# AC servo motor with absolute encoder, 130 mm flange

**Who needs it and why**
- Builders of lathes and machining centres, for horizontal feed axes. We sell them the bare motor. They supply the drive, and they bolt the motor to a steel plate.
- 6,000 a year.

**Performance**
- 8 N m continuously at standstill; 24 N m peak for a few seconds.
- 4,000 rpm and 2.5 kW from a 200 V three-phase drive.
- Cogging at most 2% of the standstill torque.
- Position known at power-up over at least 1,000 turns, without a battery, and true to 30 arcsec.
- The drive must be told the winding temperature.
- No holding torque is needed with the power off.

**Loads and life**
- 900 N sideways, 20 mm behind the shaft's tip, and 450 N along the shaft either way.
- Bearings: 20,000 h under both loads at a mean 1,000 rpm.

**Room and mass, without plugs**
- 195 mm behind the mounting face, 130 mm above the shaft axis, 150 mm wide.
- 10 kg.

**Surroundings and service**
- Coolant spray and chips, IP65, air up to 40 °C.
- The encoder can be changed with the motor on the machine.

**Must fit**
- 130 mm square flange, 110 h7 pilot, four M8 bolts on a 145 mm circle, put in from the motor's side.
- Plain shaft, 19 h6, 55 mm out from the flange face, M8 thread in its end.
- Power plug: military-style size 18, four pins. Encoder plug: 10-pin push-pull, 5 V, RS-485.

**Who makes it**
- A motor maker with winding, press, moulding, machining, grinding, gear-cutting and sheet-metal shops. Outside suppliers do forging, extrusion, sintering, rubber, springs, circuit boards, heat treatment and every common kind of casting.

# The design

## What the 130 mm frame leaves for torque

The flange fixes the frame. Four M8 bolts enter from behind it, so the body needs a channel at each corner, and about 122 mm is left for a round stator. I choose a 74 mm bore, a rotor of 72 mm over its bands and a 60 mm stack. At the middle of the 1 mm gap, 8 N m is a shear of 8 / (2π × 0.0365² × 0.06) = 16 kPa, and 24 N m is 48 kPa. NdFeB magnets can give that without forced cooling.

The winding has 12 slots and 8 poles, with one coil on each tooth. Its ends stand 10.4 mm past the stack. Overlapping phase coils would lie about three deep, some 24 mm at each end. That turns the present 174 mm behind the flange into about 202 mm, past the 195 mm limit.

Each coil has 88 turns of 0.71 mm wire, and four coils in parallel make a phase. I estimate 0.65 N m/A hot, so 13 A gives 8.4 N m and each coil carries 3.25 A. At about 0.9 Ω a coil, the copper loses 12 × 3.25² × 0.9, or roughly 110 W.

## A stator that must stay tight in hot aluminium

The housing must carry heat out and the motor's torque back to the flange. An extruded tube would carry the power box's pad along its whole length, to be milled away again. A casting puts the pad where it is needed. I use A356, gravity die cast and aged to T6. Pressure castings trap gas and blister in that treatment.

The 122.2 mm stack is shrunk into a 122 mm seat, with the housing at 160 °C. At the loosest fit 0.12 mm of grip is left cold. At 110 °C aluminium outgrows steel by about 0.104 mm, which leaves 0.016 mm. That puts 9 MPa in a 3.4 mm wall, or 0.5 MPa on the seat. With friction of 0.15 it holds about 110 N m against the 24 N m peak, so there is no pin. Creep isn't in that sum; 0.016 mm of it would free the stack.

The shrink fit opens the housing's mouth. The front register is therefore a separate 122.5 mm step, bored last and true to the stator's bore.

## A rotor without cogging or loose magnets

Twelve slots and eight poles cog 24 times a turn, every 15°. Two rows of eight magnets, stepped by 7.5°, cancel the main part. One rotor sheet serves both halves, turned over for the second.

The magnets are bonded to flats under aramid bands 0.4 mm thick. At 4,000 rpm each 23 g magnet pulls outward with about 133 N. A band then carries 8 × 133 / 2π = 170 N over 12 mm², or 14 MPa, so the magnets don't depend on the adhesive alone.

## Side load on a 19 mm shaft

The side load acts 49 mm ahead of the front bearing's centre, and the bearings stand 105 mm apart. The front one takes 900 × 154 / 105 = 1,320 N and the rear one 420 N. With 450 N of thrust and 95 N of spring preload, the equivalent load is about 1.67 kN. A 6206, rated at 19.5 kN, then lasts (19.5 / 1.67)³ = 1,590 million turns, or about 26,000 h at 1,000 rpm. A 6205, rated at 14 kN, would reach only about 11,000 h.

At the 19 mm shoulder, bending is 900 × 22 / 673 = 29 MPa and peak torsion is 18 MPa. Doubled for the notch they combine to 85 MPa, against some 250 MPa that C45 bears in fatigue, and a 1.5 mm fillet eases the step.

The front bearing is held both ways: by a shoulder and a screwed steel retainer outside, and by a collar, shim and circlip inside. Fixing the rear bearing too would load both as the aluminium outgrows the shaft. The rear 6203 floats against a wave washer instead, and an O-ring in its seat keeps its ring from creeping.

## Which casting for which end

The front shield has an 11 mm flange and a seal seat bored from solid metal. Pressure casting tends to leave pores in sections that thick, so this too is gravity die cast A356. The rear shield, encoder cover and power box have thin walls and light cuts. They are pressure die cast in A380, which 6,000 a year supports. Laminations and the retainer are stamped, the tooth insulators and slot wedges moulded, and the slot liners and box gasket die cut.

## Position without a battery

One choice is a bare disc and reading head built in by us. On a 20 mm track radius, 30 arcsec is 0.003 mm, so we would have to centre the disc to that on every motor. I buy a closed 56 mm encoder instead, with its own bearings, geared turn counter and spring coupling. It is rated at 20 arcsec and 4,096 turns. A 1:10 taper and one M5 screw join it to the shaft. Its two fixing screws stand 175° apart, so it goes on one way only.

## Leads in, coolant out

The power receptacle faces sideways from a box on top of the housing. Three phase leads drop through a sleeved slot to screw terminals on a ring-shaped connection board behind the coils. The earth lead ends on an M4 screw in the pad. The encoder leads run down a pedestal into the encoder's well. A thermistor on one coil plugs into the encoder, which reports the temperature to the drive.

Three O-rings seal the shields and cover, and flat gaskets seal the box and both receptacles. The shaft has a lip seal with a V-ring ahead of it. No lead crosses a moving joint.

## Putting it together and opening it again

The wound, varnished stator goes into the hot housing from the front. The front shield is fixed to the finished rotor first. Its retainer screws lie on an 82 mm circle, so their heads clear the 72 mm rotor and a key reaches them from behind. Rotor and shield then enter as one.

The phase lugs are screwed down through the open rear end before the rear shield closes it. The encoder and its cover follow. To change an encoder, four cover screws, two plugs, two coupling screws and the centre screw come out. The new unit must then have the motor's electrical zero stored in it.

## Check against the brief

**Torque:** to be tested. The estimate is 8.4 N m at 13 A, and 24 N m needs about 39 A, as the iron begins to saturate. The power pins are rated at 23 A, so the peak must stay short.

**Heat:** to be tested. About 0.09 m² of skin at 110 °C sheds some 75 W into 40 °C air. The mounting plate must take the remaining 35 W. In the worst standstill position one phase makes two thirds of the heat, so the hottest coil must be worked out.

**Speed and power:** to be tested. At 4,000 rpm, 2.5 kW is 6 N m. I estimate 175 V of back-voltage cold, which leaves little of the 200 V supply. The voltage under load and the iron's loss, which adds heat, must be worked out before release.

**Cogging:** to be tested; estimated under 1%.

**Position:** 4,096 turns without a battery, met. The encoder's 20 arcsec is inside the limit, but accuracy through the coupling is to be tested.

**Winding temperature:** met for one coil, through the encoder. At standstill another phase can be hotter, so all three need sensing.

**Shaft loads and bearing life:** fatigue life met by calculation, at about 26,000 h for the front bearing, the more heavily loaded. The grease's life in the hot motor, and the retainer's grip on the narrowest bearing at 450 N, are to be worked out, then tested.

**Room:** met, at 174 mm behind the face, 114 mm above the axis and 130 mm wide.

**Mass:** estimated at 9 kg; to be weighed.

**IP65:** to be tested, with the shaft turning. The NBR gaskets suit about 100 °C, so for a 110 °C skin they and the O-rings must be FKM.

**Flange, shaft and plugs:** met, at 130 mm square, 110 h7, four 9 mm holes on 145 mm, 19 h6 by 55 mm with M8, size 18 four-pin and 10-pin.

**Encoder change on the machine:** met, with the zero to be stored again.

The weakest point is the shrink fit. The housing's thinnest wall carries an estimated 150 MPa cold, and 195 MPa at the tightest fit, which is close to the yield of T6 castings. This stays open: yield and creep must be calculated before release, and if either fails, a looser fit and a pin are needed. The first castings must prove it. The late boring is the other price: the coil ends have to be capped against chips.

design.py (build123d, millimetres) builds the pieces and their assembly, and ends with product, the parts list, where each made piece names the folder of its shop programs. Its other words: bodies: what moves as one, the first standing still; joins: how the copies of a body hold; joints: a tree, each at 0 in the pose drawn; cables: drawn only; order: each copy with the way it comes from, and how far; show: about six seconds of the product at work; stands: false if it is held, hung or bolted down; mounted: what a wall, door or bench holds; in_place: wound, tied or threaded where it sits; carries: the load of its use; yearly: how many are made in a year; spec: the ratings, loads, sizes and flows of such a product; drives: what moves each axis; tools: tool points with their payload; tolerances: datums, sizes and fits that matter, by piece. Part 1 of 2:

FILE: design.py
"""AC servo motor, 130 mm flange, 8 N m at stall, 4000 rpm, with a battery-free absolute encoder.

Coaxial pieces are built about z, which points to the shaft's tip; y is up.
"""
from math import cos, radians, sin, tan

from build123d import *


# Mounting face: the standard 130 mm servo flange
FLANGE = 130
FLANGE_T = 11
FLANGE_CORNER_D = 165
BOLT_CIRCLE = 145
BOLT_HOLE = 9
PILOT_D = 109.98  # 110 h7
PILOT_H = 6
HUB_D = 57
HUB_H = 12
RIBS = 8
RIB_W = 4.5
POCKET_IN, POCKET_OUT = 36, 50
POCKET_DEPTH = 7.5

# Body: a cross of four lobes, with a channel behind each mounting bolt
BODY = 130  # at the housing's parting line
LOBE = 83
LOBE_R = 5.5
CHANNEL_SLANT = 9
SKIRT = 30
HOUSING_L = 95
HOUSING_PARTING = 56.5
FRONT_DRAFT, REAR_DRAFT, SKIRT_DRAFT = 0.7, 0.8, 1
SKIRT_NARROWING = 0.4
PLATE_T = 5
PLATE_EDGE = 1.5
STOCK, GRAVITY_STOCK = 0.5, 1.1  # on the machined faces of pressure and gravity die castings
LEAD_IN = 0.5
FRONT_SCREW_AT = (36, 59)
FRONT_SCREW_BORE, FRONT_SCREW_SINK = 9.5, 5.5
REAR_SCREW_AT = (34.5, 58)
REAR_SINK_D = 9.2

# Spigots with O-rings
SPIGOT_L = 5
SPIGOT_PLAY = 0.03
FRONT_BORE = 122.5  # sized last, true to the stator's bore, for the shrink fit opens the housing's mouth
REAR_BORE = 119
CORD = 1.5
GROOVE_W, GROOVE_DEPTH = 2, 1.15

# Shaft
SHAFT_D = 19  # 19 h6
SHAFT_OUT = 55
SHOULDER_Z = HUB_H + 1  # a pulley that is pushed home turns clear of the hub
SHAFT_TAP, SHAFT_TAP_DEPTH, SHAFT_SINK_D = 8, 19, 10
SEAL = (28, 47, 7)  # DIN 3760 lip seal: shaft, seat, width
SEAL_Z = -2
FRONT_BEARING = (30, 62, 16)  # 6206
FRONT_BEARING_Z = -22
REAR_BEARING = (17, 40, 12)  # 6203
JOURNAL_GRIP = 0.006  # k5
CIRCLIP_D, CIRCLIP_T, CIRCLIP_GROOVE_W = 28.6, 1.5, 1.6  # DIN 471 for a 30 shaft
SHIM = (30.1, 42, 0.3)  # DIN 988, picked in steps of 0.05 to fill the gap between the inner ring and the circlip
BEARING_NIP = 0.2  # the outer ring stands 0.08 to 0.2 out of its seat, so the retainer springs onto it
COLLAR_D = 39
CORE_SEAT_D = 36.05
REAR_SHOULDER_D = 22
TAIL_D, TAIL_OUT = 14, 2
TAPER_D, TAPER, TAPER_L = 9.25, 1 / 10, 12  # the standard 1:10 seat of 56 mm motor encoders
NOSE_SLOT_W, NOSE_SLOT_L = 3, 3  # clocks the encoder's shaft to the rotor's key
KEY_W, KEY_L, KEYWAY_DEPTH = 6, 56, 3.5  # DIN 6885 A
RETAINER_D, RETAINER_BORE, RETAINER_T = 96, 54, 2
RETAINER_CIRCLE = 82
WAVE_GAP = 2

# Stator and rotor: 12 slots, 8 poles, 1 mm air gap
SHEET, SHEETS = 0.5, 120
STACK = SHEET * SHEETS
STACK_FRONT = -38
STACK_REAR = STACK_FRONT - STACK
# Shrink fit: it stays tight in the hot housing, and alone takes the stator's torque
STATOR_SEAT, STATOR_D, STATOR_BORE = 122, 122.2, 74
SLOTS, POLES = 12, 8
TOOTH_W, SHOE_BACK, YOKE_FACE, SLOT_MOUTH, SLOT_R = 11, 39.5, 53.5, 3, 0.75
NOTCH = (3, 3, 0.5)  # the stacking and shrinking fixtures clock the stack by it
PEG_AT, PEG_HOLE = 56, 2.5
LINER_T, LINER_CUFF, LINER_LIP = 0.25, 2.5, 3.5
WEDGE_T, WEDGE_LAP, WEDGE_STEM, WEDGE_OVERHANG = 0.8, 2.7, 1.2, 6
SADDLE_H, CHEEK_T, INNER_CHEEK_H, OUTER_CHEEK_H = 3.5, 1.2, 8.5, 11.5
INNER_CHEEK_W, OUTER_CHEEK_W = 17, 24
# Needle wound: the 2 mm needle has a lane as wide as the slot's mouth; 88 turns of 0.78 over the enamel take 53 of a coil side's 64 mm2
COIL_IN, COIL_OUT, COIL_GAP, WIRE_D = 40.6, 52.9, SLOT_MOUTH, 0.78
COIL_PIN_AT, COIL_PIN_SIDE, COIL_PIN_D, COIL_PIN_L, COIL_PIN_SEAT = (55, 4), 0.8, 1, 10, 4
PIN_BOSS_D, PIN_BOSS_H, WRAP_H = 3.2, 8.5, 2.4
SENSED_COIL, THERMISTOR_R = 7, 44
CORE_BORE, CORE_FLATS = 36, 61
MAGNET_W, MAGNET_CROWN, MAGNET_R = 24, 35.6, 30
# The rotor's halves are stepped by half a cogging period, and the magnets' width cancels the second harmonic
SKEW, HALF_STACK = 7.5, STACK / 2
BAND_T = 0.4
RING_D, RING_BORE, RING_T = 66, 35.97, 5  # 0.08 tight cold, 0.04 at 110 C
BOARD_T = 1.6
STAR_BOARD_D, STAR_BOARD_BORE = 114, 69
STAR_BOARD_Z = STACK_REAR - OUTER_CHEEK_H - BOARD_T
BOARD_NOTCH_W, BOARD_NOTCH_R = 5, 45  # passes the thermistor's leads
TERMINAL_R, TERMINAL_ANGLES, LUG_ANGLES = 44.5, (20, -10, 110), (110, 120, 0)
TERMINAL_D, TERMINAL_H, TERMINAL_PILOT = 7, 4, 4.2

# Power box, on a pad behind the housing's parting line
PAD_W, PAD_L, PAD_TOP = 35, 37, 75
PAD_X = (LOBE - PAD_W) / 2
PAD_Z = -HOUSING_PARTING - PAD_L / 2
PAD_POCKET_W, PAD_POCKET_L, PAD_FLOOR = 16, 28, 67
LEAD_SLOT_W, LEAD_SLOT_L, LEAD_SLOT_Z = 7.5, 15, PAD_Z - 10
LEAD_SLOT_R, LEAD_SLOT_DRAFT, SLEEVE_L, SLEEVE_T = 3, 2.2, 18, 0.5
EARTH_AT = (PAD_X + 2.5, PAD_Z + 2)
GASKET_T, GASKET_FITTED = 1, 0.8
LAND_R, LAND_TOP = 3, PAD_TOP + GASKET_FITTED  # the box bears on a land round each screw, which sets the gasket's squeeze
BOX_H, BOX_FOOT_T, BOX_SEAT_H, BOX_PARTING = 38, 3.5, 5, 2.5
BOX_FACE, BOX_NECK, BOX_SHOULDER, BOX_BACK = -31, -17, -10, 5.5
BOX_FACE_W, BOX_NECK_W, BOX_BACK_W = 36, 23, 29
BOX_BEVEL = (7, 8)
BOX_WALL = 3
BOX_SCREWS = (30, 27)
POWER_AXIS = 20
POWER_FLANGE, POWER_FLANGE_T, POWER_HOLES = 35, 3, 27  # MIL-DTL-5015 shell 18
POWER_THREAD_D, POWER_PITCH, POWER_L = 28.6, 1.41, 19  # 1-1/8-18 UNEF
POWER_PINS, POWER_BARREL_D, POWER_BARREL_L = 7, 23, 7
POWER_CONTACTS = "ADCB"  # insert 18-10 seen on its pins with the key up, anticlockwise from the upper right
CUP_D, CUP_L, CUP_SLEEVE_L, LEAD_D = 3.6, 4, 8, 2.2

# Encoder well, pedestal and cover
WELL_D, WELL_L = 82, 34
EAR_W, EAR_REACH = 8, 53
WELL_BORE = 76
COVER_T = 4
COVER_SCREWS = 68
DOME_D, DOME_H, DOME_WALL, DOME_R = 72, 15, 2.5, 4
PRY_W, PRY_L, PRY_DEPTH = 2, 28, 1.2  # two notches for a blade, outside the O-ring
PEDESTAL_X, PEDESTAL_W, PEDESTAL_TOP = -22.5, 26, 75
PEDESTAL_FRONT, PEDESTAL_L = -2, 25
PEDESTAL_Z = PEDESTAL_FRONT - PEDESTAL_L / 2
PEDESTAL_CHIN, STEM_TOP, STEM_L = 56.5, 53, 13.5
SIGNAL_FLANGE, SIGNAL_FLANGE_T, SIGNAL_HOLES = 23.5, 2.5, 18
SIGNAL_D, SIGNAL_H = 15, 8.5

# Encoder: a closed 56 mm unit on its own bearings; depths are from the well's floor
ENCODER_D, ENCODER_FACE, ENCODER_BACK, ENCODER_SHAFT_D, ENCODER_SCREW_SEAT = 56, 4, 34, 12, 28
ENCODER_SEAT_D, TAIL_HOLE = 69, 22
WING_R, WING_W, WING_T, WING_ANGLES = 31.5, 10, 0.5, (0, 175)  # unevenly spaced, so that it goes on one way only
SOCKET_R, SIGNAL_ANGLE, SENSOR_ANGLE = 18, 136, SENSED_COIL * 360 / SLOTS
PLUG_PITCH, PLUG_T, PLUG_SEAT, PLUG_GRIP = 2, 4.5, 4.5, 2
BUSH_R, BUSH_D = 31.5, 8  # the thermistor's plug passes through the hole

# Labels
LABEL_T = 0.2
NAMEPLATE, NAMEPLATE_Z = (26, 70, 2), -45
WARNING, WARNING_AT = (17, 17, 1), (18, -21)

# Threads: pitch, tap drill and clearance hole
PITCH = {2.5: 0.45, 3: 0.5, 4: 0.7, 5: 0.8, 8: 1.25}
TAP_DRILL = {2.5: 2.05, 3: 2.5, 4: 3.3, 5: 4.2, 8: 6.8}
CLEARANCE = {2.5: 2.9, 3: 3.4, 4: 4.5, 5: 5.5}
TAP_DEPTH = {"front": 12, "rear": 8.5, "retainer": 9.5, "box": 8, "earth": 8, "power": 6.5, "signal": 6, "cover": 9.5, "hub": 22}

# Stations along the shaft, from the flange face
REAR_JOINT = -SKIRT - HOUSING_L
WELL_FLOOR = REAR_JOINT - PLATE_T
COVER_JOINT = REAR_JOINT - WELL_L
REAR_NARROWING = (HOUSING_L - HOUSING_PARTING) * tan(radians(REAR_DRAFT))
LOW = (Align.CENTER, Align.CENTER, Align.MIN)
HIGH = (Align.CENTER, Align.CENTER, Align.MAX)


def polar(r, angle):
    return r * cos(radians(angle)), r * sin(radians(angle))


def turned(point, angle):
    x, y = point
    c, s = polar(1, angle)
    return x * c - y * s, x * s + y * c


def pinwheel(point):
    return [turned(point, a) for a in (0, 90, 180, 270)]


def corners(w, h, x=0, y=0):
    return [(x + i * w / 2, y + j * h / 2) for i, j in ((1, 1), (-1, 1), (-1, -1), (1, -1))]


def drill_depth(d, depth):
    """A blind tapped hole is drilled three pitches deeper than its thread."""
    return round(depth + 3 * PITCH[d], 1)


BOLT_HOLES = pinwheel(polar(BOLT_CIRCLE / 2, 45))
RETAINER_HOLES = pinwheel(polar(RETAINER_CIRCLE / 2, 45))
WING_HOLES = [polar(WING_R, a) for a in WING_ANGLES]


def section(points, rounds=None):
    """A half section (r, z) to revolve about z; rounds gives a radius by the corner's index."""
    with BuildSketch(Plane.XZ) as sketch:
        Polygon(*points, align=None)
        for k, radius in (rounds or {}).items():
            fillet(vertices().sort_by_distance((*points[k], 0))[0], radius)
    return sketch.sketch


def bore(points):
    """The half section of all that lies between a contour and the axis."""
    return section([(0, points[0][1]), *points, (0, points[-1][1])])


def skin(points):
    """The half section of all that lies outside a contour."""
    return section([(FLANGE, points[0][1]), *points, (FLANGE, points[-1][1])])


def drafted(sketch, amount, angle):
    """An extrusion that narrows by the draft angle; amount runs along the sketch plane's normal."""
    with BuildPart() as part:
        extrude(sketch, amount=amount)
        base = sketch.faces()[0]
        pull = base.normal_at() * amount
        draft([f for f in faces() if abs(f.normal_at().dot(pull)) < 0.01], Plane(base.center(), z_dir=pull), angle)
    return part.part


def tapped_hole(d, depth):
    """A blind tapped hole from z = 0 downward."""
    core, end = TAP_DRILL[d] / 2, drill_depth(d, depth)
    with BuildPart() as hole:
        revolve(section([(0, 0), (d / 2, 0), (d / 2, -depth), (core, -depth), (core, -end), (0, -end - core * tan(radians(20)))]), Axis.Z)
    return hole.part


def spigot(d, way):
    """A joint face at z = 0 with its spigot, O-ring groove and lead-in; way is the side on which the spigot stands."""
    r, land = (d - SPIGOT_PLAY) / 2, (SPIGOT_L - GROOVE_W) / 2
    root = d / 2 - GROOVE_DEPTH
    points = [(r, 0), (r, land), (root, land), (root, land + GROOVE_W), (r, land + GROOVE_W), (r, SPIGOT_L - LEAD_IN), (r - LEAD_IN, SPIGOT_L)]
    return [(x, way * z) for x, z in points]


def body_outline(z, narrowing=0):
    half, lobe, slant = BODY / 2 - narrowing, LOBE / 2 - narrowing, CHANNEL_SLANT + 2 * narrowing * tan(radians(22.5)) * cos(radians(45))
    quarter = [(half, lobe), (lobe + slant, lobe), (lobe, lobe + slant), (lobe, half)]
    with BuildSketch(Plane.XY.offset(z)) as sketch:
        Polygon(*[turned(p, a) for a in (0, 90, 180, 270) for p in quarter], align=None)
        fillet(vertices().group_by(lambda v: round(Vector(v).length))[0], LOBE_R + narrowing)
        fillet(vertices().group_by(lambda v: round(Vector(v).length))[-1], LOBE_R - narrowing)
    return sketch.sketch


def well_outline(z, growth=0):
    with BuildSketch(Plane.XY.offset(z)) as sketch:
        Circle(WELL_D / 2 + growth)
        for angle in (45, -45):
            RectangleRounded(2 * (EAR_REACH + growth), EAR_W + 2 * growth, 1.5 + growth, rotation=angle)
        fillet([v for v in vertices() if Vector(v).length < WELL_D / 2 + 1 and abs(v.Y) > 1], 2)
    return sketch.sketch


def top_plane(x, y, z):
    """A plane on top of the motor, its x along the shaft and its normal upward."""
    return Plane(origin=(x, y, z), x_dir=(0, 0, 1), z_dir=(0, 1, 0))


# ---------------------------------------------------------------- front shield

BEARING_SHOULDER = FRONT_BEARING_Z + FRONT_BEARING[2]
RETAINER_FACE = FRONT_BEARING_Z + BEARING_NIP
PILOT_CONTOUR = [(PILOT_D / 2, 0), (PILOT_D / 2, PILOT_H - LEAD_IN), (PILOT_D / 2 - LEAD_IN, PILOT_H)]
HUB_FACE = [(HUB_D / 2 + LEAD_IN, HUB_H + 2 * GRAVITY_STOCK), (HUB_D / 2 + LEAD_IN, HUB_H - 2 * LEAD_IN), (HUB_D / 2 - LEAD_IN, HUB_H)]
SEAL_BORE = [(SEAL[1] / 2 + LEAD_IN, HUB_H), (SEAL[1] / 2, HUB_H - LEAD_IN), (SEAL[1] / 2, SEAL_Z), (SEAL[1] / 2 - 3, SEAL_Z)]
FRONT_BEARING_BORE = [
    (FRONT_BEARING[1] / 2 + LEAD_IN, RETAINER_FACE), (FRONT_BEARING[1] / 2, RETAINER_FACE + LEAD_IN), (FRONT_BEARING[1] / 2, BEARING_SHOULDER),
    (RETAINER_BORE / 2, BEARING_SHOULDER), (RETAINER_BORE / 2, SEAL_Z - 2), (SEAL[1] / 2 - 3, SEAL_Z - 2), (SEAL[1] / 2 - 3, SEAL_Z)]
FRONT_SPIGOT = [(r, z - SKIRT) for r, z in spigot(FRONT_BORE, -1)]
FRONT_WEB_Z = PILOT_H - POCKET_DEPTH - 4
HUB_CORE_D = 38


def front_shield_casting():
    stock, end = GRAVITY_STOCK, -SKIRT - SPIGOT_L
    hub_end, pilot, seat = RETAINER_FACE - stock, PILOT_D / 2 + stock, FRONT_BEARING[1] / 2 - stock
    with BuildPart() as part:
        # Flange and skirt
        with BuildSketch(Plane.XY.offset(stock)):
            Rectangle(FLANGE, FLANGE)
            Circle(FLANGE_CORNER_D / 2, mode=Mode.INTERSECT)
            fillet(vertices(), 4)
        extrude(amount=-FLANGE_T - stock, taper=1)
        add(drafted(body_outline(-FLANGE_T, SKIRT_NARROWING), FLANGE_T - SKIRT - stock, SKIRT_DRAFT))
        # Pilot, hub and spigot
        revolve(section([(0, 0), (pilot + 0.3, 0), (pilot, PILOT_H), (HUB_D / 2 + 0.4, PILOT_H), (HUB_D / 2, HUB_H + stock), (0, HUB_H + stock)], {3: 1.5}), Axis.Z)
        revolve(bore([(FRONT_BORE / 2 + stock + 0.3, -SKIRT), (FRONT_BORE / 2 + stock, end)]), Axis.Z)
        # Room for the coil ends
        revolve(section([(57.6, end), (56.6, FRONT_WEB_Z), (POCKET_IN + 0.6, FRONT_WEB_Z), (POCKET_IN, hub_end), (0, hub_end), (0, end)], {1: 2, 2: 1.5}), Axis.Z, mode=Mode.SUBTRACT)
        # Inner ribs and the retainer's bosses
        with BuildSketch(Plane.XY.offset(FRONT_WEB_Z + 1)):
            with PolarLocations(47, RIBS):
                Rectangle(24, 4)
        extrude(amount=-8, taper=3.5)
        with BuildSketch(Plane.XY.offset(FRONT_WEB_Z + 1)):
            with PolarLocations(RETAINER_CIRCLE / 2 - 2.5, 4, 45):
                SlotCenterToCenter(5, 10)
        extrude(amount=hub_end - FRONT_WEB_Z - 1, taper=2.5)
        # One core runs through the hub from inside; the seal's seat is bored from the solid
        revolve(bore([(HUB_CORE_D / 2, HUB_H + stock), (HUB_CORE_D / 2 + 0.7, SEAL_Z - 2 - stock),
                      (RETAINER_BORE / 2 - stock - 0.2, SEAL_Z - 2 - stock), (RETAINER_BORE / 2 - stock, BEARING_SHOULDER - stock),
                      (seat - 0.6, BEARING_SHOULDER - stock), (seat, hub_end)]), Axis.Z, mode=Mode.SUBTRACT)
        # Pockets between the ribs
        with BuildSketch(Plane.XY.offset(PILOT_H)):
            Circle(POCKET_OUT)
            Circle(POCKET_IN, mode=Mode.SUBTRACT)
            with PolarLocations((POCKET_IN + POCKET_OUT) / 2, RIBS):
                Rectangle(20, RIB_W, mode=Mode.SUBTRACT)
            fillet(vertices(), 1.8)
        extrude(amount=-POCKET_DEPTH, taper=3, mode=Mode.SUBTRACT)
        fillet([e for f in faces().filter_by(Plane.XY) if abs(f.center().Z - PILOT_H + POCKET_DEPTH) < 0.01 for e in f.edges()], 1)
    return part.part


def make_front_shield():
    with BuildPart() as part:
        add(front_shield_casting())
        revolve(skin(PILOT_CONTOUR), Axis.Z, mode=Mode.SUBTRACT)
        revolve(skin(FRONT_SPIGOT), Axis.Z, mode=Mode.SUBTRACT)
        revolve(bore(SEAL_BORE), Axis.Z, mode=Mode.SUBTRACT)
        revolve(bore(HUB_FACE), Axis.Z, mode=Mode.SUBTRACT)
        revolve(bore(FRONT_BEARING_BORE), Axis.Z, mode=Mode.SUBTRACT)
        with Locations((0, 0, RETAINER_FACE)):
            Cylinder(RETAINER_D / 2, 2 * GRAVITY_STOCK, align=HIGH, mode=Mode.SUBTRACT)
        with Locations(*BOLT_HOLES):
            Hole(BOLT_HOLE / 2, FLANGE_T + 1)
        with Locations(*pinwheel(FRONT_SCREW_AT)):
            CounterBoreHole(CLEARANCE[5] / 2, FRONT_SCREW_BORE / 2, FRONT_SCREW_SINK, SKIRT + 1)
        with Locations(*[Location((x, y, RETAINER_FACE), (180, 0, 0)) for x, y in RETAINER_HOLES]):
            add(tapped_hole(4, TAP_DEPTH["retainer"]), mode=Mode.SUBTRACT)
    return part.part


# ---------------------------------------------------------------- housing

STATOR_SHOULDER = STACK_REAR + SKIRT
FRONT_REGISTER = [
    (FRONT_BORE / 2 + LEAD_IN, 0), (FRONT_BORE / 2, -2 * LEAD_IN), (FRONT_BORE / 2, -SPIGOT_L - LEAD_IN), (STATOR_SEAT / 2, -SPIGOT_L - 2 * LEAD_IN)]
HOUSING_BORE = [
    (STATOR_SEAT / 2 + LEAD_IN, 0), (STATOR_SEAT / 2, -2 * LEAD_IN), (STATOR_SEAT / 2, STATOR_SHOULDER), (REAR_BORE / 2, STATOR_SHOULDER),
    (REAR_BORE / 2, 2 * LEAD_IN - HOUSING_L), (REAR_BORE / 2 + LEAD_IN, -HOUSING_L)]


def pad_pocket():
    """The pocket in the pad for the earth lug, and the leads' way down from it"""
    with BuildPart() as pocket:
        with BuildSketch(top_plane(PAD_X, PAD_TOP + 3, PAD_Z)):
            RectangleRounded(PAD_POCKET_L + 1.4, PAD_POCKET_W + 1.4, 4)
        extrude(amount=PAD_FLOOR - PAD_TOP - 3, taper=3.3)
        fillet(faces().sort_by(Axis.Y)[0].edges(), 0.8)
        with BuildSketch(top_plane(PAD_X, PAD_FLOOR + 1, LEAD_SLOT_Z)):
            RectangleRounded(LEAD_SLOT_W, LEAD_SLOT_L, LEAD_SLOT_R)
        extrude(amount=-21, taper=LEAD_SLOT_DRAFT)
    return pocket.part


def box_corners(radius):
    """The four corners of the pad, each rounded about its screw."""
    with BuildSketch() as sketch:
        with GridLocations(*[pitch + 12 - 2 * radius for pitch in BOX_SCREWS], 2, 2):
            RectangleRounded(12, 12, radius)
    return sketch.sketch


def housing_casting():
    with BuildPart() as part:
        add(drafted(body_outline(-HOUSING_PARTING), HOUSING_PARTING + GRAVITY_STOCK, FRONT_DRAFT))
        add(drafted(body_outline(-HOUSING_PARTING), HOUSING_PARTING - HOUSING_L - GRAVITY_STOCK, REAR_DRAFT))
        # Pad for the power box
        with BuildSketch(Plane.XY.offset(-HOUSING_PARTING)):
            with Locations((PAD_X, LAND_TOP + GRAVITY_STOCK + 0.5)):
                Rectangle(PAD_W, 20, align=(Align.CENTER, Align.MAX))
        extrude(amount=-PAD_L, taper=REAR_DRAFT)
        fillet(edges().filter_by(lambda e: abs(e.center().Z + HOUSING_PARTING + PAD_L) < 0.01 and abs((e % 0).Y) > 0.9 and e.center().X < PAD_X), 3)
        add(pad_pocket(), mode=Mode.SUBTRACT)
        # One core forms the whole bore and draws toward the front
        front = STATOR_SEAT / 2 - GRAVITY_STOCK
        revolve(bore([(front, GRAVITY_STOCK), (front - 1.8, -HOUSING_L - GRAVITY_STOCK)]), Axis.Z, mode=Mode.SUBTRACT)
    return part.part


def make_housing():
    with BuildPart() as part:
        add(housing_casting())
        Cylinder(FLANGE, HOUSING_L, align=HIGH, mode=Mode.INTERSECT)
        revolve(bore(HOUSING_BORE), Axis.Z, mode=Mode.SUBTRACT)
        revolve(bore(FRONT_REGISTER), Axis.Z, mode=Mode.SUBTRACT)
        with Locations(*pinwheel(FRONT_SCREW_AT)):
            add(tapped_hole(5, TAP_DEPTH["front"]), mode=Mode.SUBTRACT)
        with Locations(*[Location((x, y, -HOUSING_L), (180, 0, 0)) for x, y in pinwheel(REAR_SCREW_AT)]):
            add(tapped_hole(4, TAP_DEPTH["rear"]), mode=Mode.SUBTRACT)
        with Locations(top_plane(PAD_X, LAND_TOP, PAD_Z)):
            Box(2 * PAD_L, 2 * PAD_W, 2, align=LOW, mode=Mode.SUBTRACT)
            with GridLocations(*BOX_SCREWS, 2, 2):
                add(tapped_hole(3, TAP_DEPTH["box"]), mode=Mode.SUBTRACT)
        with BuildSketch(top_plane(PAD_X, PAD_TOP, PAD_Z)):
            Rectangle(PAD_L + 2, PAD_W + 2)
            add(box_corners(LAND_R), mode=Mode.SUBTRACT)
        extrude(amount=GASKET_T, mode=Mode.SUBTRACT)
        with Locations(top_plane(EARTH_AT[0], PAD_FLOOR, EARTH_AT[1])):
            add(tapped_hole(4, TAP_DEPTH["earth"]), mode=Mode.SUBTRACT)
    return part.part


# ---------------------------------------------------------------- rear shield and cover

REAR_PARTING = PLATE_EDGE - PLATE_T
REAR_SPIGOT = spigot(REAR_BORE, 1)
REAR_BEARING_BORE = [
    (REAR_BEARING[1] / 2 + LEAD_IN, REAR_BEARING[2]), (REAR_BEARING[1] / 2, REAR_BEARING[2] - LEAD_IN), (REAR_BEARING[1] / 2, -WAVE_GAP),
    (TAIL_HOLE / 2, -WAVE_GAP), (TAIL_HOLE / 2, -PLATE_T)]
# An O-ring in the seat keeps the floating ring centred, and from creeping, when the hot aluminium opens
CREEP_GROOVE = [(REAR_BEARING[1] / 2 + GROOVE_DEPTH, (REAR_BEARING[2] + way * GROOVE_W) / 2) for way in (1, -1)]
WELL_MOUTH = [(WELL_BORE / 2 + LEAD_IN, -WELL_L), (WELL_BORE / 2, 2 * LEAD_IN - WELL_L), (WELL_BORE / 2, SPIGOT_L + 1 - WELL_L), (WELL_BORE / 2 - 1, SPIGOT_L + 2 - WELL_L)]
REAR_CORES_MEET = STOCK - WAVE_GAP
REAR_WEB_Z, REAR_RIB_TOP = -1, 3
COVER_SPIGOT = spigot(WELL_BORE, 1)
PASSAGE_Z = PEDESTAL_FRONT - STEM_L / 2 - 1.5


def pedestal_pocket():
    """The room under the encoder receptacle, and the way from it down into the well"""
    with BuildPart() as pocket:
        with Locations(top_plane(PEDESTAL_X, PEDESTAL_TOP + 2, PEDESTAL_Z)):
            Cone(7.9, 8.7, PEDESTAL_TOP - PEDESTAL_CHIN - 1, align=HIGH)
        with BuildSketch(top_plane(PEDESTAL_X, PEDESTAL_TOP + 2, PASSAGE_Z)):
            RectangleRounded(7.5, 15, 3.5)
        extrude(amount=-PEDESTAL_TOP + 20, taper=1.4)
    return pocket.part


def ear_cores():
    """The roots of the well's ears are cored from inside"""
    with BuildPart() as cores:
        with Locations(*[(x, y, 1) for x, y in corners(COVER_SCREWS - 2, COVER_SCREWS - 2)]):
            Cone(1.5, 2.2, 11, align=HIGH)
    return cores.part


def rear_shield_casting():
    hub_r, web = REAR_BEARING[1] / 2 + 4.5, REAR_WEB_Z
    with BuildPart() as part:
        # Plate
        add(drafted(body_outline(REAR_PARTING, REAR_NARROWING), -PLATE_EDGE, 3))
        fillet(faces().sort_by(Axis.Z)[0].edges(), PLATE_EDGE - 0.2)
        add(drafted(body_outline(REAR_PARTING, REAR_NARROWING), STOCK - REAR_PARTING, 2.5))
        # Encoder well
        add(drafted(well_outline(REAR_PARTING, 0.5), -WELL_L - STOCK - REAR_PARTING, 1))
        # Pedestal: a head on a stem
        with BuildPart() as pedestal:
            with BuildSketch(Plane.XY.offset(REAR_PARTING)) as root:
                with Locations((PEDESTAL_X, PEDESTAL_TOP + 0.9)):
                    Rectangle(PEDESTAL_W, 47, align=(Align.CENTER, Align.MAX))
            extrude(amount=PEDESTAL_FRONT - PEDESTAL_L - REAR_PARTING, taper=1)
            extrude(root.sketch, amount=PEDESTAL_FRONT - REAR_PARTING, taper=4)
            back = PEDESTAL_FRONT - PEDESTAL_L
            with BuildSketch(Plane.YZ):
                Polygon((0, PEDESTAL_FRONT - STEM_L), (STEM_TOP, PEDESTAL_FRONT - STEM_L), (PEDESTAL_CHIN, back), (0, back), align=None)
                fillet(vertices().group_by(Axis.Y)[-1].sort_by(Axis.X)[-1], 1.5)
            extrude(amount=BODY, both=True, mode=Mode.SUBTRACT)
            fillet([e for f in (faces().sort_by(Axis.Z)[0], faces().sort_by(Axis.Z)[-1]) for e in f.edges() if abs((e % 0).Y) > 0.9], PLATE_EDGE - 0.2)
        # Spigot, web and bearing hub
        revolve(bore([(REAR_BORE / 2 + 0.7, 0), (REAR_BORE / 2 + 0.4, SPIGOT_L)]), Axis.Z)
        revolve(section([(0, SPIGOT_L), (55.4, SPIGOT_L), (54.9, web), (0, web)], {2: 1.5}), Axis.Z, mode=Mode.SUBTRACT)
        revolve(section([(0, web - 1), (hub_r + 3, web - 1), (hub_r + 3, web), (hub_r + 0.6, web), (hub_r, REAR_BEARING[2]), (0, REAR_BEARING[2])], {3: 1.5}), Axis.Z)
        with Locations(*[(x, y, web - 1) for x, y in WING_HOLES]):
            Cone(4.3, 3.8, REAR_RIB_TOP - web + 1, align=LOW)
        with BuildSketch(Plane.XY.offset(web - 1)):
            with PolarLocations(40, 6):
                Rectangle(33, 3.6)
        extrude(amount=REAR_RIB_TOP - web + 1, taper=4.5)
        revolve(bore([(REAR_BEARING[1] / 2 - 0.3, REAR_BEARING[2]), (REAR_BEARING[1] / 2 - 1, REAR_CORES_MEET), (TAIL_HOLE / 2 - 0.8, REAR_CORES_MEET),
                      (TAIL_HOLE / 2 - 0.4, -PLATE_T - STOCK)]), Axis.Z, mode=Mode.SUBTRACT)
        # Inside of the well, with a raised seat for the encoder
        revolve(section([(0, -PLATE_T - STOCK), (ENCODER_SEAT_D / 2, -PLATE_T - STOCK), (ENCODER_SEAT_D / 2 + 1, STOCK - PLATE_T), (WELL_BORE / 2 - 1.2, STOCK - PLATE_T),
                         (WELL_BORE / 2 - 0.3, -WELL_L - STOCK), (0, -WELL_L - STOCK)], {3: 1}), Axis.Z, mode=Mode.SUBTRACT)
        add(pedestal_pocket(), mode=Mode.SUBTRACT)
        add(ear_cores(), mode=Mode.SUBTRACT)
    return part.part


def make_rear_shield():
    with BuildPart() as part:
        add(rear_shield_casting())
        revolve(skin(REAR_SPIGOT), Axis.Z, mode=Mode.SUBTRACT)
        revolve(bore(REAR_BEARING_BORE), Axis.Z, mode=Mode.SUBTRACT)
        revolve(bore(CREEP_GROOVE), Axis.Z, mode=Mode.SUBTRACT)
        revolve(bore(WELL_MOUTH), Axis.Z, mode=Mode.SUBTRACT)
        with Locations((0, 0, -PLATE_T)):
            Cylinder(ENCODER_SEAT_D / 2 + 1, 2 * STOCK, align=HIGH, mode=Mode.SUBTRACT)
        with Locations((0, 0, -WELL_L)):
            Cylinder(FLANGE, 2 * STOCK, align=HIGH, mode=Mode.SUBTRACT)
        with Locations(*[Location((x, y, -PLATE_T), (180, 0, 0)) for x, y in pinwheel(REAR_SCREW_AT)]):
            CounterSinkHole(CLEARANCE[4] / 2, REAR_SINK_D / 2, PLATE_T + 1, 90)
        with Locations(*WING_HOLES):
            Hole(3 / 2)  # M3
        with Locations(*[Location((x, y, -WELL_L), (180, 0, 0)) for x, y in corners(COVER_SCREWS, COVER_SCREWS)]):
            add(tapped_hole(4, TAP_DEPTH["cover"]), mode=Mode.SUBTRACT)
        with Locations(polar(BUSH_R, SENSOR_ANGLE)):
            Hole(BUSH_D / 2, PLATE_T + 1)
        with Locations(top_plane(PEDESTAL_X, PEDESTAL_TOP, PEDESTAL_Z)):
            Box(2 * PEDESTAL_L, 2 * PEDESTAL_W, 2, align=LOW, mode=Mode.SUBTRACT)
            with GridLocations(SIGNAL_HOLES, SIGNAL_HOLES, 2, 2):
                add(tapped_hole(2.5, TAP_DEPTH["signal"]), mode=Mode.SUBTRACT)
    return part.part


def encoder_cover_casting():
    with BuildPart() as part:
        add(drafted(well_outline(STOCK), -COVER_T - STOCK, 2.6))
        revolve(section([(0, SPIGOT_L), (WELL_BORE / 2 + 0.4, SPIGOT_L), (WELL_BORE / 2 + 0.7, 0), (WELL_BORE / 2 + 2, -COVER_T), (DOME_D / 2, -COVER_T),
                         (DOME_D / 2 - 0.6, -DOME_H), (0, -DOME_H)], {4: 1.5, 5: DOME_R}), Axis.Z)
        inner = DOME_D / 2 - DOME_WALL
        revolve(section([(0, SPIGOT_L), (inner + 0.4, SPIGOT_L), (inner - 0.5, DOME_WALL - DOME_H), (0, DOME_WALL - DOME_H)], {2: DOME_R - DOME_WALL}), Axis.Z, mode=Mode.SUBTRACT)
    return part.part


def make_encoder_cover():
    with BuildPart() as part:
        add(encoder_cover_casting())
        revolve(skin(COVER_SPIGOT), Axis.Z, mode=Mode.SUBTRACT)
        with GridLocations(COVER_SCREWS, COVER_SCREWS, 2, 2):
            Hole(CLEARANCE[4] / 2, COVER_T + 1)
        with PolarLocations(WELL_D / 2, 2):
            Box(2 * PRY_W, PRY_L, PRY_DEPTH, align=HIGH, mode=Mode.SUBTRACT)
    return part.part


# ---------------------------------------------------------------- power box: z up from its foot, x along the shaft

BOX_ROOM_FRONT = BOX_NECK + 2


def receptacle_bore():
    """The bore for the receptacle's barrel; it leaves 3 mm of air round the solder cups"""
    r, step, throat = POWER_BARREL_D / 2, -POWER_BARREL_L - CUP_L - 1, BOX_NECK_W / 2 - 2.1
    with BuildPart() as room:
        revolve(bore([(r + 2.8, 2), (r + 2.1, step), (throat, step), (throat - 0.5, BOX_FACE - BOX_ROOM_FRONT - 2)]), Axis.Z)
        fillet(edges().filter_by(GeomType.CIRCLE).group_by(Axis.Z)[1], 1)
    return Plane(origin=(0, BOX_FACE, POWER_AXIS), x_dir=(1, 0, 0), z_dir=(0, -1, 0)) * room.part


def box_room():
    """The inside of the power box"""
    with BuildPart() as room:
        with BuildSketch(Plane.XY.offset(-STOCK)):
            with Locations((0, (BOX_ROOM_FRONT + BOX_BACK - BOX_WALL) / 2)):
                RectangleRounded(BOX_NECK_W - 2 * BOX_WALL + 1, BOX_BACK - BOX_WALL - BOX_ROOM_FRONT, 3)
        extrude(amount=BOX_H - BOX_WALL + STOCK, taper=1.6)
        fillet(faces().sort_by(Axis.Z)[-1].edges(), 1)
        extrude(box_bevel(BOX_WALL * 0.7), amount=PAD_L, both=True, mode=Mode.SUBTRACT)
    return room.part


def box_bevel(inset=0):
    back, top = BOX_BACK - inset, BOX_H - inset
    with BuildSketch(Plane.YZ) as sketch:
        Polygon((back, top - BOX_BEVEL[1]), (back, top), (back - BOX_BEVEL[0], top), align=None)
    return sketch.sketch


def power_box_casting():
    side = [(BOX_FACE_W / 2, BOX_FACE - 0.9), (BOX_FACE_W / 2, BOX_NECK), (BOX_NECK_W / 2, BOX_NECK), (BOX_NECK_W / 2, BOX_SHOULDER), (BOX_BACK_W / 2, BOX_SHOULDER), (BOX_BACK_W / 2, BOX_BACK)]
    with BuildSketch(Plane.XY.offset(BOX_PARTING)) as plan:
        Polygon(*side, *[(-x, y) for x, y in side[::-1]], align=None)
        fillet(vertices(), 1.3)
    with BuildPart() as part:
        add(drafted(plan.sketch, BOX_H - BOX_PARTING, 0.9))
        extrude(box_bevel(), amount=PAD_L, both=True, mode=Mode.SUBTRACT)
        # Foot, with a raised seat at each corner
        with BuildSketch(Plane.XY.offset(BOX_PARTING)) as foot:
            RectangleRounded(PAD_L, PAD_W, 1.5)
        extrude(amount=BOX_FOOT_T - BOX_PARTING, taper=3)
        extrude(foot.sketch, amount=-BOX_PARTING - STOCK, taper=3)
        with BuildSketch(Plane.XY.offset(BOX_PARTING)):
            with GridLocations(PAD_L - 8, PAD_W - 8, 2, 2):
                RectangleRounded(8, 8, 1.5)
        extrude(amount=BOX_SEAT_H - BOX_PARTING, taper=3)
        add(box_room(), mode=Mode.SUBTRACT)
        add(receptacle_bore(), mode=Mode.SUBTRACT)
    return part.part


def make_power_box():
    with BuildPart() as part:
        add(power_box_casting())
        Box(2 * PAD_L, 3 * PAD_W, 2 * STOCK, align=HIGH, mode=Mode.SUBTRACT)
        with GridLocations(*BOX_SCREWS, 2, 2):
            Hole(CLEARANCE[3] / 2, BOX_SEAT_H + 0.5)
        with Locations(Plane(origin=(0, BOX_FACE, POWER_AXIS), x_dir=(1, 0, 0), z_dir=(0, -1, 0))):
            Box(2 * PAD_L, 2 * BOX_H, 2, align=LOW, mode=Mode.SUBTRACT)
            with GridLocations(POWER_HOLES, POWER_HOLES, 2, 2):
                add(tapped_hole(3, TAP_DEPTH["power"]), mode=Mode.SUBTRACT)
    return part.part


GASKET = (PAD_L - 1, PAD_W - 1)
GASKET_WINDOW, GASKET_WINDOW_Y, GASKET_NOTCH = (22, 17, 3), -1.5, LAND_R + 0.2


def make_box_gasket():
    with BuildPart() as part:
        with BuildSketch():
            Rectangle(*GASKET)
            add(box_corners(GASKET_NOTCH), mode=Mode.SUBTRACT)
            with Locations((0, GASKET_WINDOW_Y)):
                RectangleRounded(*GASKET_WINDOW, mode=Mode.SUBTRACT)
        extrude(amount=GASKET_T)
    return part.part


# ---------------------------------------------------------------- shaft and rotor

RING_FRONT = STACK_FRONT + RING_T
CORE_SEAT_END = STACK_REAR - RING_T - 1
REAR_JOURNAL = REAR_JOINT + REAR_BEARING[2]
SHAFT_END = WELL_FLOOR - TAIL_OUT
CIRCLIP_Z = BEARING_SHOULDER + SHIM[2]
CIRCLIP_GROOVE = (CIRCLIP_Z + CIRCLIP_T - CIRCLIP_GROOVE_W, CIRCLIP_Z + CIRCLIP_T)
FRONT_JOURNAL_R, REAR_JOURNAL_R = (FRONT_BEARING[0] + JOURNAL_GRIP) / 2, (REAR_BEARING[0] + JOURNAL_GRIP) / 2
SHAFT_FILLET = 1.5
SHAFT_FRONT = [  # from the tip to the collar
    (SHAFT_D / 2 - 1, SHAFT_OUT), (SHAFT_D / 2, SHAFT_OUT - 1), (SHAFT_D / 2, SHOULDER_Z), (SEAL[0] / 2 - LEAD_IN, SHOULDER_Z), (SEAL[0] / 2, SHOULDER_Z - 1),
    (SEAL[0] / 2, SEAL_Z - 0.5), (FRONT_JOURNAL_R - LEAD_IN, SEAL_Z - 0.5), (FRONT_JOURNAL_R, SEAL_Z - 1), (FRONT_JOURNAL_R, FRONT_BEARING_Z),
    (COLLAR_D / 2 - LEAD_IN, FRONT_BEARING_Z), (COLLAR_D / 2, FRONT_BEARING_Z - LEAD_IN)]
SHAFT_REAR = [  # from the encoder's end to the collar
    (TAIL_D / 2 - LEAD_IN, SHAFT_END), (TAIL_D / 2, SHAFT_END + LEAD_IN), (TAIL_D / 2, REAR_JOINT - 0.5),
    (REAR_JOURNAL_R - LEAD_IN, REAR_JOINT - 0.5), (REAR_JOURNAL_R, REAR_JOINT), (REAR_JOURNAL_R, REAR_JOURNAL), (REAR_SHOULDER_D / 2, REAR_JOURNAL),
    (REAR_SHOULDER_D / 2, CORE_SEAT_END), (CORE_SEAT_D / 2 - LEAD_IN, CORE_SEAT_END), (CORE_SEAT_D / 2, CORE_SEAT_END + 1), (CORE_SEAT_D / 2, RING_FRONT), (COLLAR_D / 2, RING_FRONT)]
TAPER_BORE = [
    (TAPER_D / 2 + LEAD_IN, SHAFT_END), ((TAPER_D - TAPER * LEAD_IN) / 2, SHAFT_END + LEAD_IN), ((TAPER_D - TAPER * TAPER_L) / 2, SHAFT_END + TAPER_L)]
KEYWAY_FLOOR = CORE_BORE / 2 - KEYWAY_DEPTH
STACK_MIDDLE = STACK_FRONT - STACK / 2


def make_shaft():
    with BuildPart() as part:
        revolve(section([(0, SHAFT_OUT), *SHAFT_FRONT, *SHAFT_REAR[::-1], (0, SHAFT_END)], {3: SHAFT_FILLET}), Axis.Z)
        revolve(skin([(CIRCLIP_D / 2, z) for z in CIRCLIP_GROOVE]), Axis.Z, mode=Mode.SUBTRACT)
        with Locations((0, 0, SHAFT_OUT)):
            add(tapped_hole(SHAFT_TAP, SHAFT_TAP_DEPTH), mode=Mode.SUBTRACT)
            Cone(0, SHAFT_SINK_D / 2, SHAFT_SINK_D / 2 / tan(radians(30)), align=HIGH, mode=Mode.SUBTRACT)
        with Locations(Location((0, 0, SHAFT_END), (180, 0, 0))):
            add(tapped_hole(5, TAP_DEPTH["hub"]), mode=Mode.SUBTRACT)
        revolve(bore(TAPER_BORE), Axis.Z, mode=Mode.SUBTRACT)
        with BuildSketch(top_plane(0, TAPER_D / 4, SHAFT_END)):
            SlotOverall(2 * NOSE_SLOT_L, NOSE_SLOT_W)
        extrude(amount=TAIL_D, mode=Mode.SUBTRACT)
        with BuildSketch(top_plane(0, KEYWAY_FLOOR, STACK_MIDDLE)):
            SlotOverall(KEY_L, KEY_W)
        extrude(amount=KEY_W, mode=Mode.SUBTRACT)
    return part.part


def rotor_corners():
    """A flat for each magnet, between two ridges that place it. The poles stand half the step off the keyway, and the rear half of the stack is turned over."""
    flat, seat = CORE_FLATS / 2, MAGNET_W / 2 + 0.1
    pole = [(flat + 1, -seat), (flat, -seat), (flat, seat), (flat + 1, seat)]
    return [turned(p, k * 360 / POLES + SKEW / 2) for k in range(POLES) for p in pole]


CORE_KEYWAY, CORE_KEYWAY_Y = (KEY_W + 0.05, KEY_W, 0.3), KEYWAY_FLOOR + KEY_W / 2 + 0.3


def make_rotor_lamination():
    with BuildPart() as part:
        with BuildSketch():
            Polygon(*rotor_corners(), align=None)
            Circle(CORE_BORE / 2, mode=Mode.SUBTRACT)
            with Locations((0, CORE_KEYWAY_Y)):
                RectangleRounded(*CORE_KEYWAY, mode=Mode.SUBTRACT)
        extrude(amount=SHEET)
    return part.part


def make_balance_ring():
    with BuildPart() as part:
        Cylinder(RING_D / 2, RING_T, align=LOW)
        Hole(RING_BORE / 2)
        chamfer(edges().filter_by(GeomType.CIRCLE), LEAD_IN)
    return part.part


def make_magnet():
    with BuildPart() as part:
        with BuildSketch():
            with Locations((MAGNET_CROWN - MAGNET_R - CORE_FLATS / 2, 0)):
                Circle(MAGNET_R)
            Rectangle(10, MAGNET_W, align=(Align.MIN, Align.CENTER), mode=Mode.INTERSECT)
        extrude(amount=HALF_STACK)
    return part.part


def make_magnet_band():
    with BuildPart() as part:
        for radius, mode in ((MAGNET_R + BAND_T, Mode.ADD), (MAGNET_R, Mode.SUBTRACT)):
            with BuildSketch():
                RegularPolygon(MAGNET_CROWN - MAGNET_R, POLES)
                offset(amount=radius)
            extrude(amount=HALF_STACK, mode=mode)
    return part.part


def make_key():
    with BuildPart() as part:
        with BuildSketch():
            SlotOverall(KEY_L, KEY_W)
        extrude(amount=KEY_W)
    return part.part


def make_bearing_retainer():
    with BuildPart() as part:
        Cylinder(RETAINER_D / 2, RETAINER_T, align=LOW)
        Hole(RETAINER_BORE / 2)
        with Locations(*RETAINER_HOLES):
            Hole(CLEARANCE[4] / 2)
    return part.part


# ---------------------------------------------------------------- stator: a tooth lies along x, a slot half a pitch further on

TOOTH_PITCH = 360 / SLOTS


def slot_side(inset=0):
    """One wall of a slot that lies along x: from the shoe's back, along the tooth, to the slot's apex."""
    back, side, yoke = SHOE_BACK + inset, TOOTH_W / 2 + inset, YOKE_FACE - inset
    points = [(back, TOOTH_W / 2 + LINER_LIP), (back, side), (yoke, side), (yoke, yoke * tan(radians(TOOTH_PITCH / 2)))]
    return [turned(p, -TOOTH_PITCH / 2) for p in points]


def slot_corners():
    _, shoe, root, apex = slot_side()
    lip = (SHOE_BACK / cos(radians(TOOTH_PITCH / 2)) - SLOT_MOUTH / 2 * tan(radians(TOOTH_PITCH / 2)), -SLOT_MOUTH / 2)
    wall = [(STATOR_BORE / 2 - 2, -SLOT_MOUTH / 2), lip, shoe, root]
    return [*wall, (apex[0], 0), *[(x, -y) for x, y in wall[::-1]]]


def slot_outline():
    with BuildSketch() as sketch:
        Polygon(*slot_corners(), align=None)
        fillet([v for v in vertices() if abs(abs(v.Y) - SLOT_MOUTH / 2) > 0.1], SLOT_R)
    return sketch.sketch


def make_stator_lamination():
    with BuildPart() as part:
        with BuildSketch():
            Circle(STATOR_D / 2)
            Circle(STATOR_BORE / 2, mode=Mode.SUBTRACT)
            with PolarLocations(0, SLOTS, TOOTH_PITCH / 2):
                add(slot_outline(), mode=Mode.SUBTRACT)
            with PolarLocations(PEG_AT, SLOTS):
                Circle(PEG_HOLE / 2, mode=Mode.SUBTRACT)
            with Locations((0, STATOR_SEAT / 2)):
                RectangleRounded(*NOTCH, mode=Mode.SUBTRACT)
        extrude(amount=SHEET)
    return part.part


def liner_line(inset):
    side = slot_side(inset)
    return [*side, *[(x, -y) for x, y in side[-2::-1]]]


def make_slot_liner():
    with BuildPart() as part:
        with BuildSketch():
            with BuildLine():
                FilletPolyline(*liner_line(0), radius=SLOT_R)
                FilletPolyline(*liner_line(LINER_T), radius=SLOT_R - LINER_T)
                Line(liner_line(0)[0], liner_line(LINER_T)[0])
                Line(liner_line(0)[-1], liner_line(LINER_T)[-1])
            make_face()
        extrude(amount=STACK + 2 * LINER_CUFF)
    return part.part


WEDGE_SOLE = SHOE_BACK + LINER_T
WEDGE_L = STACK + 2 * WEDGE_OVERHANG


def wedge_wing(rise):
    """The ridge and one tip of the wedge's head, so far above the liner's lips, as (across the slot, outward)."""
    x = WEDGE_SOLE + rise
    tip = turned((x, TOOTH_W / 2 + LINER_LIP - WEDGE_LAP), -TOOTH_PITCH / 2)
    return (0, x / cos(radians(TOOTH_PITCH / 2))), (-tip[1], tip[0])


def make_slot_wedge():
    """Its head shuts the slot's mouth behind the liner's lips, and its stem parts the two phases. z points outward, y along the slot."""
    ridge, toe = wedge_wing(0)
    (_, crown), tip = wedge_wing(WEDGE_T)
    end = (YOKE_FACE - LINER_T) / cos(radians(TOOTH_PITCH / 2)) - 0.2
    side = [toe, (toe[0], tip[1] - (toe[0] - tip[0]) * tan(radians(TOOTH_PITCH / 2))), (WEDGE_STEM / 2, crown - WEDGE_STEM / 2 * tan(radians(TOOTH_PITCH / 2))), (WEDGE_T / 2, end)]
    with BuildPart() as part:
        with BuildSketch(Plane.XZ):
            Polygon(ridge, *side, *[(-x, z) for x, z in side[::-1]], align=None)
            fillet([v for v in vertices() if abs(abs(v.X) - WEDGE_STEM / 2) < 0.01], 0.4)
        extrude(amount=WEDGE_L / 2, both=True)
    return part.part


COIL_PIN_PAIR = [(COIL_PIN_AT[0], way * COIL_PIN_AT[1]) for way in (-1, 1)]

def make_tooth_insulator():
    """A saddle for the coil between two cheeks, with a peg for the yoke and two bosses for the coil's pins."""
    with BuildPart() as part:
        with BuildSketch():
            with Locations(((SHOE_BACK + YOKE_FACE) / 2, 0)):
                Rectangle(YOKE_FACE - SHOE_BACK + CHEEK_T, TOOTH_W)
        extrude(amount=SADDLE_H, taper=1)
        fillet([e for e in faces().sort_by(Axis.Z)[-1].edges() if abs((e % 0).X) > 0.9], 1)
        for x, width, height in ((SHOE_BACK - CHEEK_T / 2, INNER_CHEEK_W, INNER_CHEEK_H), (YOKE_FACE + CHEEK_T / 2, OUTER_CHEEK_W, OUTER_CHEEK_H)):
            with BuildSketch():
                with Locations((x, 0)):
                    Rectangle(CHEEK_T, width)
            extrude(amount=height, taper=0.6)
        # The wire's ends leave through a notch over each boss
        with Locations(*COIL_PIN_PAIR):
            Cone(PIN_BOSS_D / 2 + 0.1, PIN_BOSS_D / 2, PIN_BOSS_H, align=LOW)
        with BuildSketch(Plane.XY.offset(PIN_BOSS_H)):
            with Locations(*COIL_PIN_PAIR):
                Rectangle(2 * PIN_BOSS_D, PIN_BOSS_D)
        extrude(amount=OUTER_CHEEK_H - PIN_BOSS_H, taper=-2, mode=Mode.SUBTRACT)
        with Locations(*[(x, y, PIN_BOSS_H) for x, y in COIL_PIN_PAIR]):
            Cylinder(COIL_PIN_D / 2, COIL_PIN_SEAT, align=HIGH, mode=Mode.SUBTRACT)
        with BuildSketch():
            with Locations((PEG_AT, 0)):
                Rectangle(4, 4)
        extrude(amount=CHEEK_T, taper=1)
        with Locations((PEG_AT, 0)):
            Cone(PEG_HOLE / 2 - 0.15, PEG_HOLE / 2 - 0.05, 2.5, align=HIGH)
        with BuildSketch():
            with Locations(((SHOE_BACK + YOKE_FACE) / 2, 0)):
                RectangleRounded(YOKE_FACE - SHOE_BACK - 1, TOOTH_W - 2 * CHEEK_T - 0.4, 1)
        extrude(amount=SADDLE_H - CHEEK_T, taper=2, mode=Mode.SUBTRACT)
    return part.part


def coil_build(x):
    """How thick the turns lie at x along the tooth."""
    half_pitch = radians(TOOTH_PITCH / 2)
    return x * tan(half_pitch) - COIL_GAP / 2 / cos(half_pitch) - TOOTH_W / 2 - LINER_T


def make_coil():
    """88 turns round one tooth, with each end wrapped on a pin of the rear insulator; one solid for the turns"""
    side, end, wrap = TOOTH_W / 2 + LINER_T, STACK / 2 + SADDLE_H, -STACK / 2 - PIN_BOSS_H
    with BuildPart() as part:
        for x in (COIL_IN, COIL_OUT):
            build = coil_build(x)
            with BuildSketch(Plane.YZ.offset(x)):
                RectangleRounded(2 * (side + build), 2 * (end + build), build + 1)
        loft(ruled=True)
        with BuildSketch(Plane.YZ.offset(COIL_IN)):
            RectangleRounded(2 * side, 2 * end, 1)
        extrude(amount=COIL_OUT - COIL_IN, mode=Mode.SUBTRACT)
        with Locations(*[(x, y, wrap) for x, y in COIL_PIN_PAIR]):
            Cylinder(COIL_PIN_D / 2 + WIRE_D, WRAP_H, align=HIGH)
            with Locations(Location((0, 0, -WIRE_D), (0, 90, 0))):
                Cylinder(WIRE_D / 2, COIL_PIN_AT[0] - COIL_OUT + 1, align=HIGH)
            Cylinder(COIL_PIN_D / 2 + 0.03, WRAP_H, align=HIGH, mode=Mode.SUBTRACT)
    return part.part


COIL_PINS = [turned(pin, k * TOOTH_PITCH) for k in range(SLOTS) for pin in COIL_PIN_PAIR]
TERMINALS = [polar(TERMINAL_R, a) for a in TERMINAL_ANGLES]
COIL_PIN_HOLE, TERMINAL_HOLE = 1.3, TERMINAL_PILOT + 0.2


def make_connection_board():
    with BuildPart() as part:
        Cylinder(STAR_BOARD_D / 2, BOARD_T, align=LOW)
        Hole(STAR_BOARD_BORE / 2)
        with BuildSketch():
            SlotCenterPoint(polar(STAR_BOARD_BORE / 2, SENSOR_ANGLE), polar(BOARD_NOTCH_R - BOARD_NOTCH_W / 2, SENSOR_ANGLE), BOARD_NOTCH_W)
        extrude(amount=BOARD_T, mode=Mode.SUBTRACT)
        with Locations(*COIL_PINS):
            Hole(COIL_PIN_HOLE / 2)
        with Locations(*TERMINALS):
            Hole(TERMINAL_HOLE / 2)
    return part.part


# ---------------------------------------------------------------- labels


def make_nameplate():
    with BuildPart() as part:
        with BuildSketch():
            RectangleRounded(*NAMEPLATE)
        extrude(amount=LABEL_T)
    return part.part


def make_warning_label():
    with BuildPart() as part:
        with BuildSketch():
            RectangleRounded(*WARNING)
        extrude(amount=LABEL_T)
    return part.part


# ---------------------------------------------------------------- bought parts


def ring(inside, outside, height):
    with BuildPart() as part:
        Cylinder(outside / 2, height, align=LOW)
        Hole(inside / 2)
    return part.part


def bearing_rings(size, split_d, seal_d=None):
    """A sealed ball bearing as two rings; balls, cage and seals belong to the outer one"""
    with BuildPart() as outer:
        add(ring(split_d + 0.2, size[1], size[2]))
        if seal_d:
            with Locations((0, 0, 0), (0, 0, size[2])):
                Cylinder(seal_d / 2, 1, mode=Mode.SUBTRACT)
    return ring(size[0], split_d, size[2]), outer.part


def o_ring(inside):
    with BuildPart() as part:
        Torus((inside + CORD) / 2, CORD / 2)
    return part.part


def shank(d, length):
    return [(0, -length), (0.38 * d, -length), (d / 2, 0.12 * d - length)]


def socket_screw(d, length, head, key):
    with BuildPart() as part:
        revolve(section([*shank(d, length), (d / 2, 0), (head / 2, 0), (head / 2, 0.9 * d), (head / 2 - 0.08 * d, d), (0, d)]), Axis.Z)
        with BuildSketch(Plane.XY.offset(d)):
            RegularPolygon(key / 2, 6, major_radius=False)
        extrude(amount=-0.55 * d, mode=Mode.SUBTRACT)
    return part.part


def button_screw(d, length, head, height, key):
    with BuildPart() as part:
        revolve(section([*shank(d, length), (d / 2, 0), (head / 2, 0), (head / 2, 0.15 * height), (0.45 * head, 0.4 * height), (0.21 * head, height), (0, height)]), Axis.Z)
        with BuildSketch(Plane.XY.offset(height)):
            RegularPolygon(key / 2, 6, major_radius=False)
        extrude(amount=-0.6 * height, mode=Mode.SUBTRACT)
    return part.part


def countersunk_screw(d, length, key):
    with BuildPart() as part:
        revolve(section([*shank(d, length), (d / 2, -0.62 * d), (1.12 * d, 0), (0, 0)]), Axis.Z)
        with BuildSketch():
            RegularPolygon(key / 2, 6, major_radius=False)
        extrude(amount=-0.44 * d, mode=Mode.SUBTRACT)
    return part.part


def pan_screw(d, length, head, height):
    with BuildPart() as part:
        revolve(section([*shank(d, length), (d / 2, 0), (head / 2, 0), (head / 2, height), (0, height)], {5: 0.55 * height}), Axis.Z)
        with BuildSketch(Plane.XY.offset(height)):
            Rectangle(0.52 * head, 0.24 * d)
            Rectangle(0.24 * d, 0.52 * head)
        extrude(amount=-0.6 * height, mode=Mode.SUBTRACT)
    return part.part


def make_shaft_seal():
    """The V-ring's lip runs on its steel case; case, rubber and garter spring are one ring"""
    r, outer, width = SEAL[0] / 2, (SEAL[1] + 0.15) / 2, SEAL[2]
    with BuildPart() as part:
        revolve(section([(outer - 0.5, 0), (outer, 0.8), (outer, width), (outer - 2, width), (outer - 2.3, width + 0.6), (outer - 3.2, width + 0.6), (outer - 3.5, width),
                         (r + 0.5, width), (r + 0.5, 4), (r - 0.2, 2.2), (r + 0.8, 1), (r + 2.5, 1), (r + 2.5, width - 1.8),
                         (outer - 2, width - 1.8), (outer - 2, 0)]), Axis.Z)
    return part.part


def make_v_ring():
    """It is stretched onto the shaft, and its lip is drawn into the face of the seal."""
    r, grip = SEAL[0] / 2, 0.4
    with BuildPart() as part:
        revolve(section([(r - grip, 1.8), (r + 3.6, -0.2), (r + 4, 0.4), (r + 1.6, 2.4), (r + 4, 2.4), (r + 4, 6), (r - grip, 6)], {5: 0.8}), Axis.Z)
    return part.part


def make_circlip():
    with BuildPart() as part:
        with BuildSketch():
            with Locations((0, -0.7)):
                Circle(CIRCLIP_D / 2 + 2.8)
            with Locations((0, CIRCLIP_D / 2 + 2)):
                RectangleRounded(11, 5.5, 2)
            Circle(CIRCLIP_D / 2, mode=Mode.SUBTRACT)
            Rectangle(2, CIRCLIP_D, align=(Align.CENTER, Align.MIN), mode=Mode.SUBTRACT)
            with Locations((3, CIRCLIP_D / 2 + 2.3), (-3, CIRCLIP_D / 2 + 2.3)):
                Circle(1, mode=Mode.SUBTRACT)
        extrude(amount=CIRCLIP_T)
    return part.part


def make_wave_washer():
    """Three waves, 3.5 high when free; each is drawn only 0.15 into the faces that it presses apart"""
    thickness, height = 0.5, WAVE_GAP + 0.3
    with BuildPart() as part:
        for start in range(0, 360, 60):
            for a in range(start, start + 61, 15):
                with BuildSketch(Plane(origin=(*polar(18, a), (height - thickness) / 2 * cos(radians(3 * a))), x_dir=(*polar(1, a), 0), z_dir=(*polar(1, a - 90), 0))):
                    Rectangle(3, thickness)
            loft(ruled=True)
    return part.part


def flange_plate(side, holes, d, radius):
    with BuildSketch() as sketch:
        RectangleRounded(side, side, radius)
        with GridLocations(holes, holes, 2, 2):
            Circle(CLEARANCE[d] / 2 - 0.1, mode=Mode.SUBTRACT)
    return sketch.sketch


def flange_gasket(side, holes, d, radius, opening):
    with BuildPart() as part:
        extrude(flange_plate(side, holes, d, radius), amount=GASKET_T)
        Hole(opening / 2)
    return part.part


INSERT_D, INSERT_FACE = 20, 4


def make_power_receptacle():
    """The coupling thread is drawn as rings"""
    r, top = POWER_THREAD_D / 2, POWER_FLANGE_T + POWER_L
    thread = [p for k in range(11) for p in ((r - 0.8, top - 1.2 - k * POWER_PITCH), (r, top - 1.2 - (k + 0.45) * POWER_PITCH), (r, top - 1.2 - (k + 0.55) * POWER_PITCH))]
    with BuildPart() as part:
        extrude(flange_plate(POWER_FLANGE, POWER_HOLES, 3, 3.5), amount=POWER_FLANGE_T)
        revolve(bore([(r - 1.2, top), (r - 0.8, top - 0.4), *thread, (r - 0.8, top - 1.2 - 11 * POWER_PITCH), (r - 0.8, 0), (POWER_BARREL_D / 2, 0), (POWER_BARREL_D / 2, -POWER_BARREL_L)]), Axis.Z)
        revolve(bore([(12.2, top), (12.2, INSERT_FACE), (INSERT_D / 2, INSERT_FACE), (INSERT_D / 2, -POWER_BARREL_L)]), Axis.Z, mode=Mode.SUBTRACT)
        with Locations((0, 11.9, INSERT_FACE)):
            Box(1.6, 2, top - INSERT_FACE - 1, align=LOW)
    return part.part


def make_power_insert():
    with BuildPart() as part:
        Cylinder(INSERT_D / 2, INSERT_FACE + POWER_BARREL_L, align=LOW)
        with GridLocations(POWER_PINS, POWER_PINS, 2, 2):
            Hole(1.2)
    return part.part
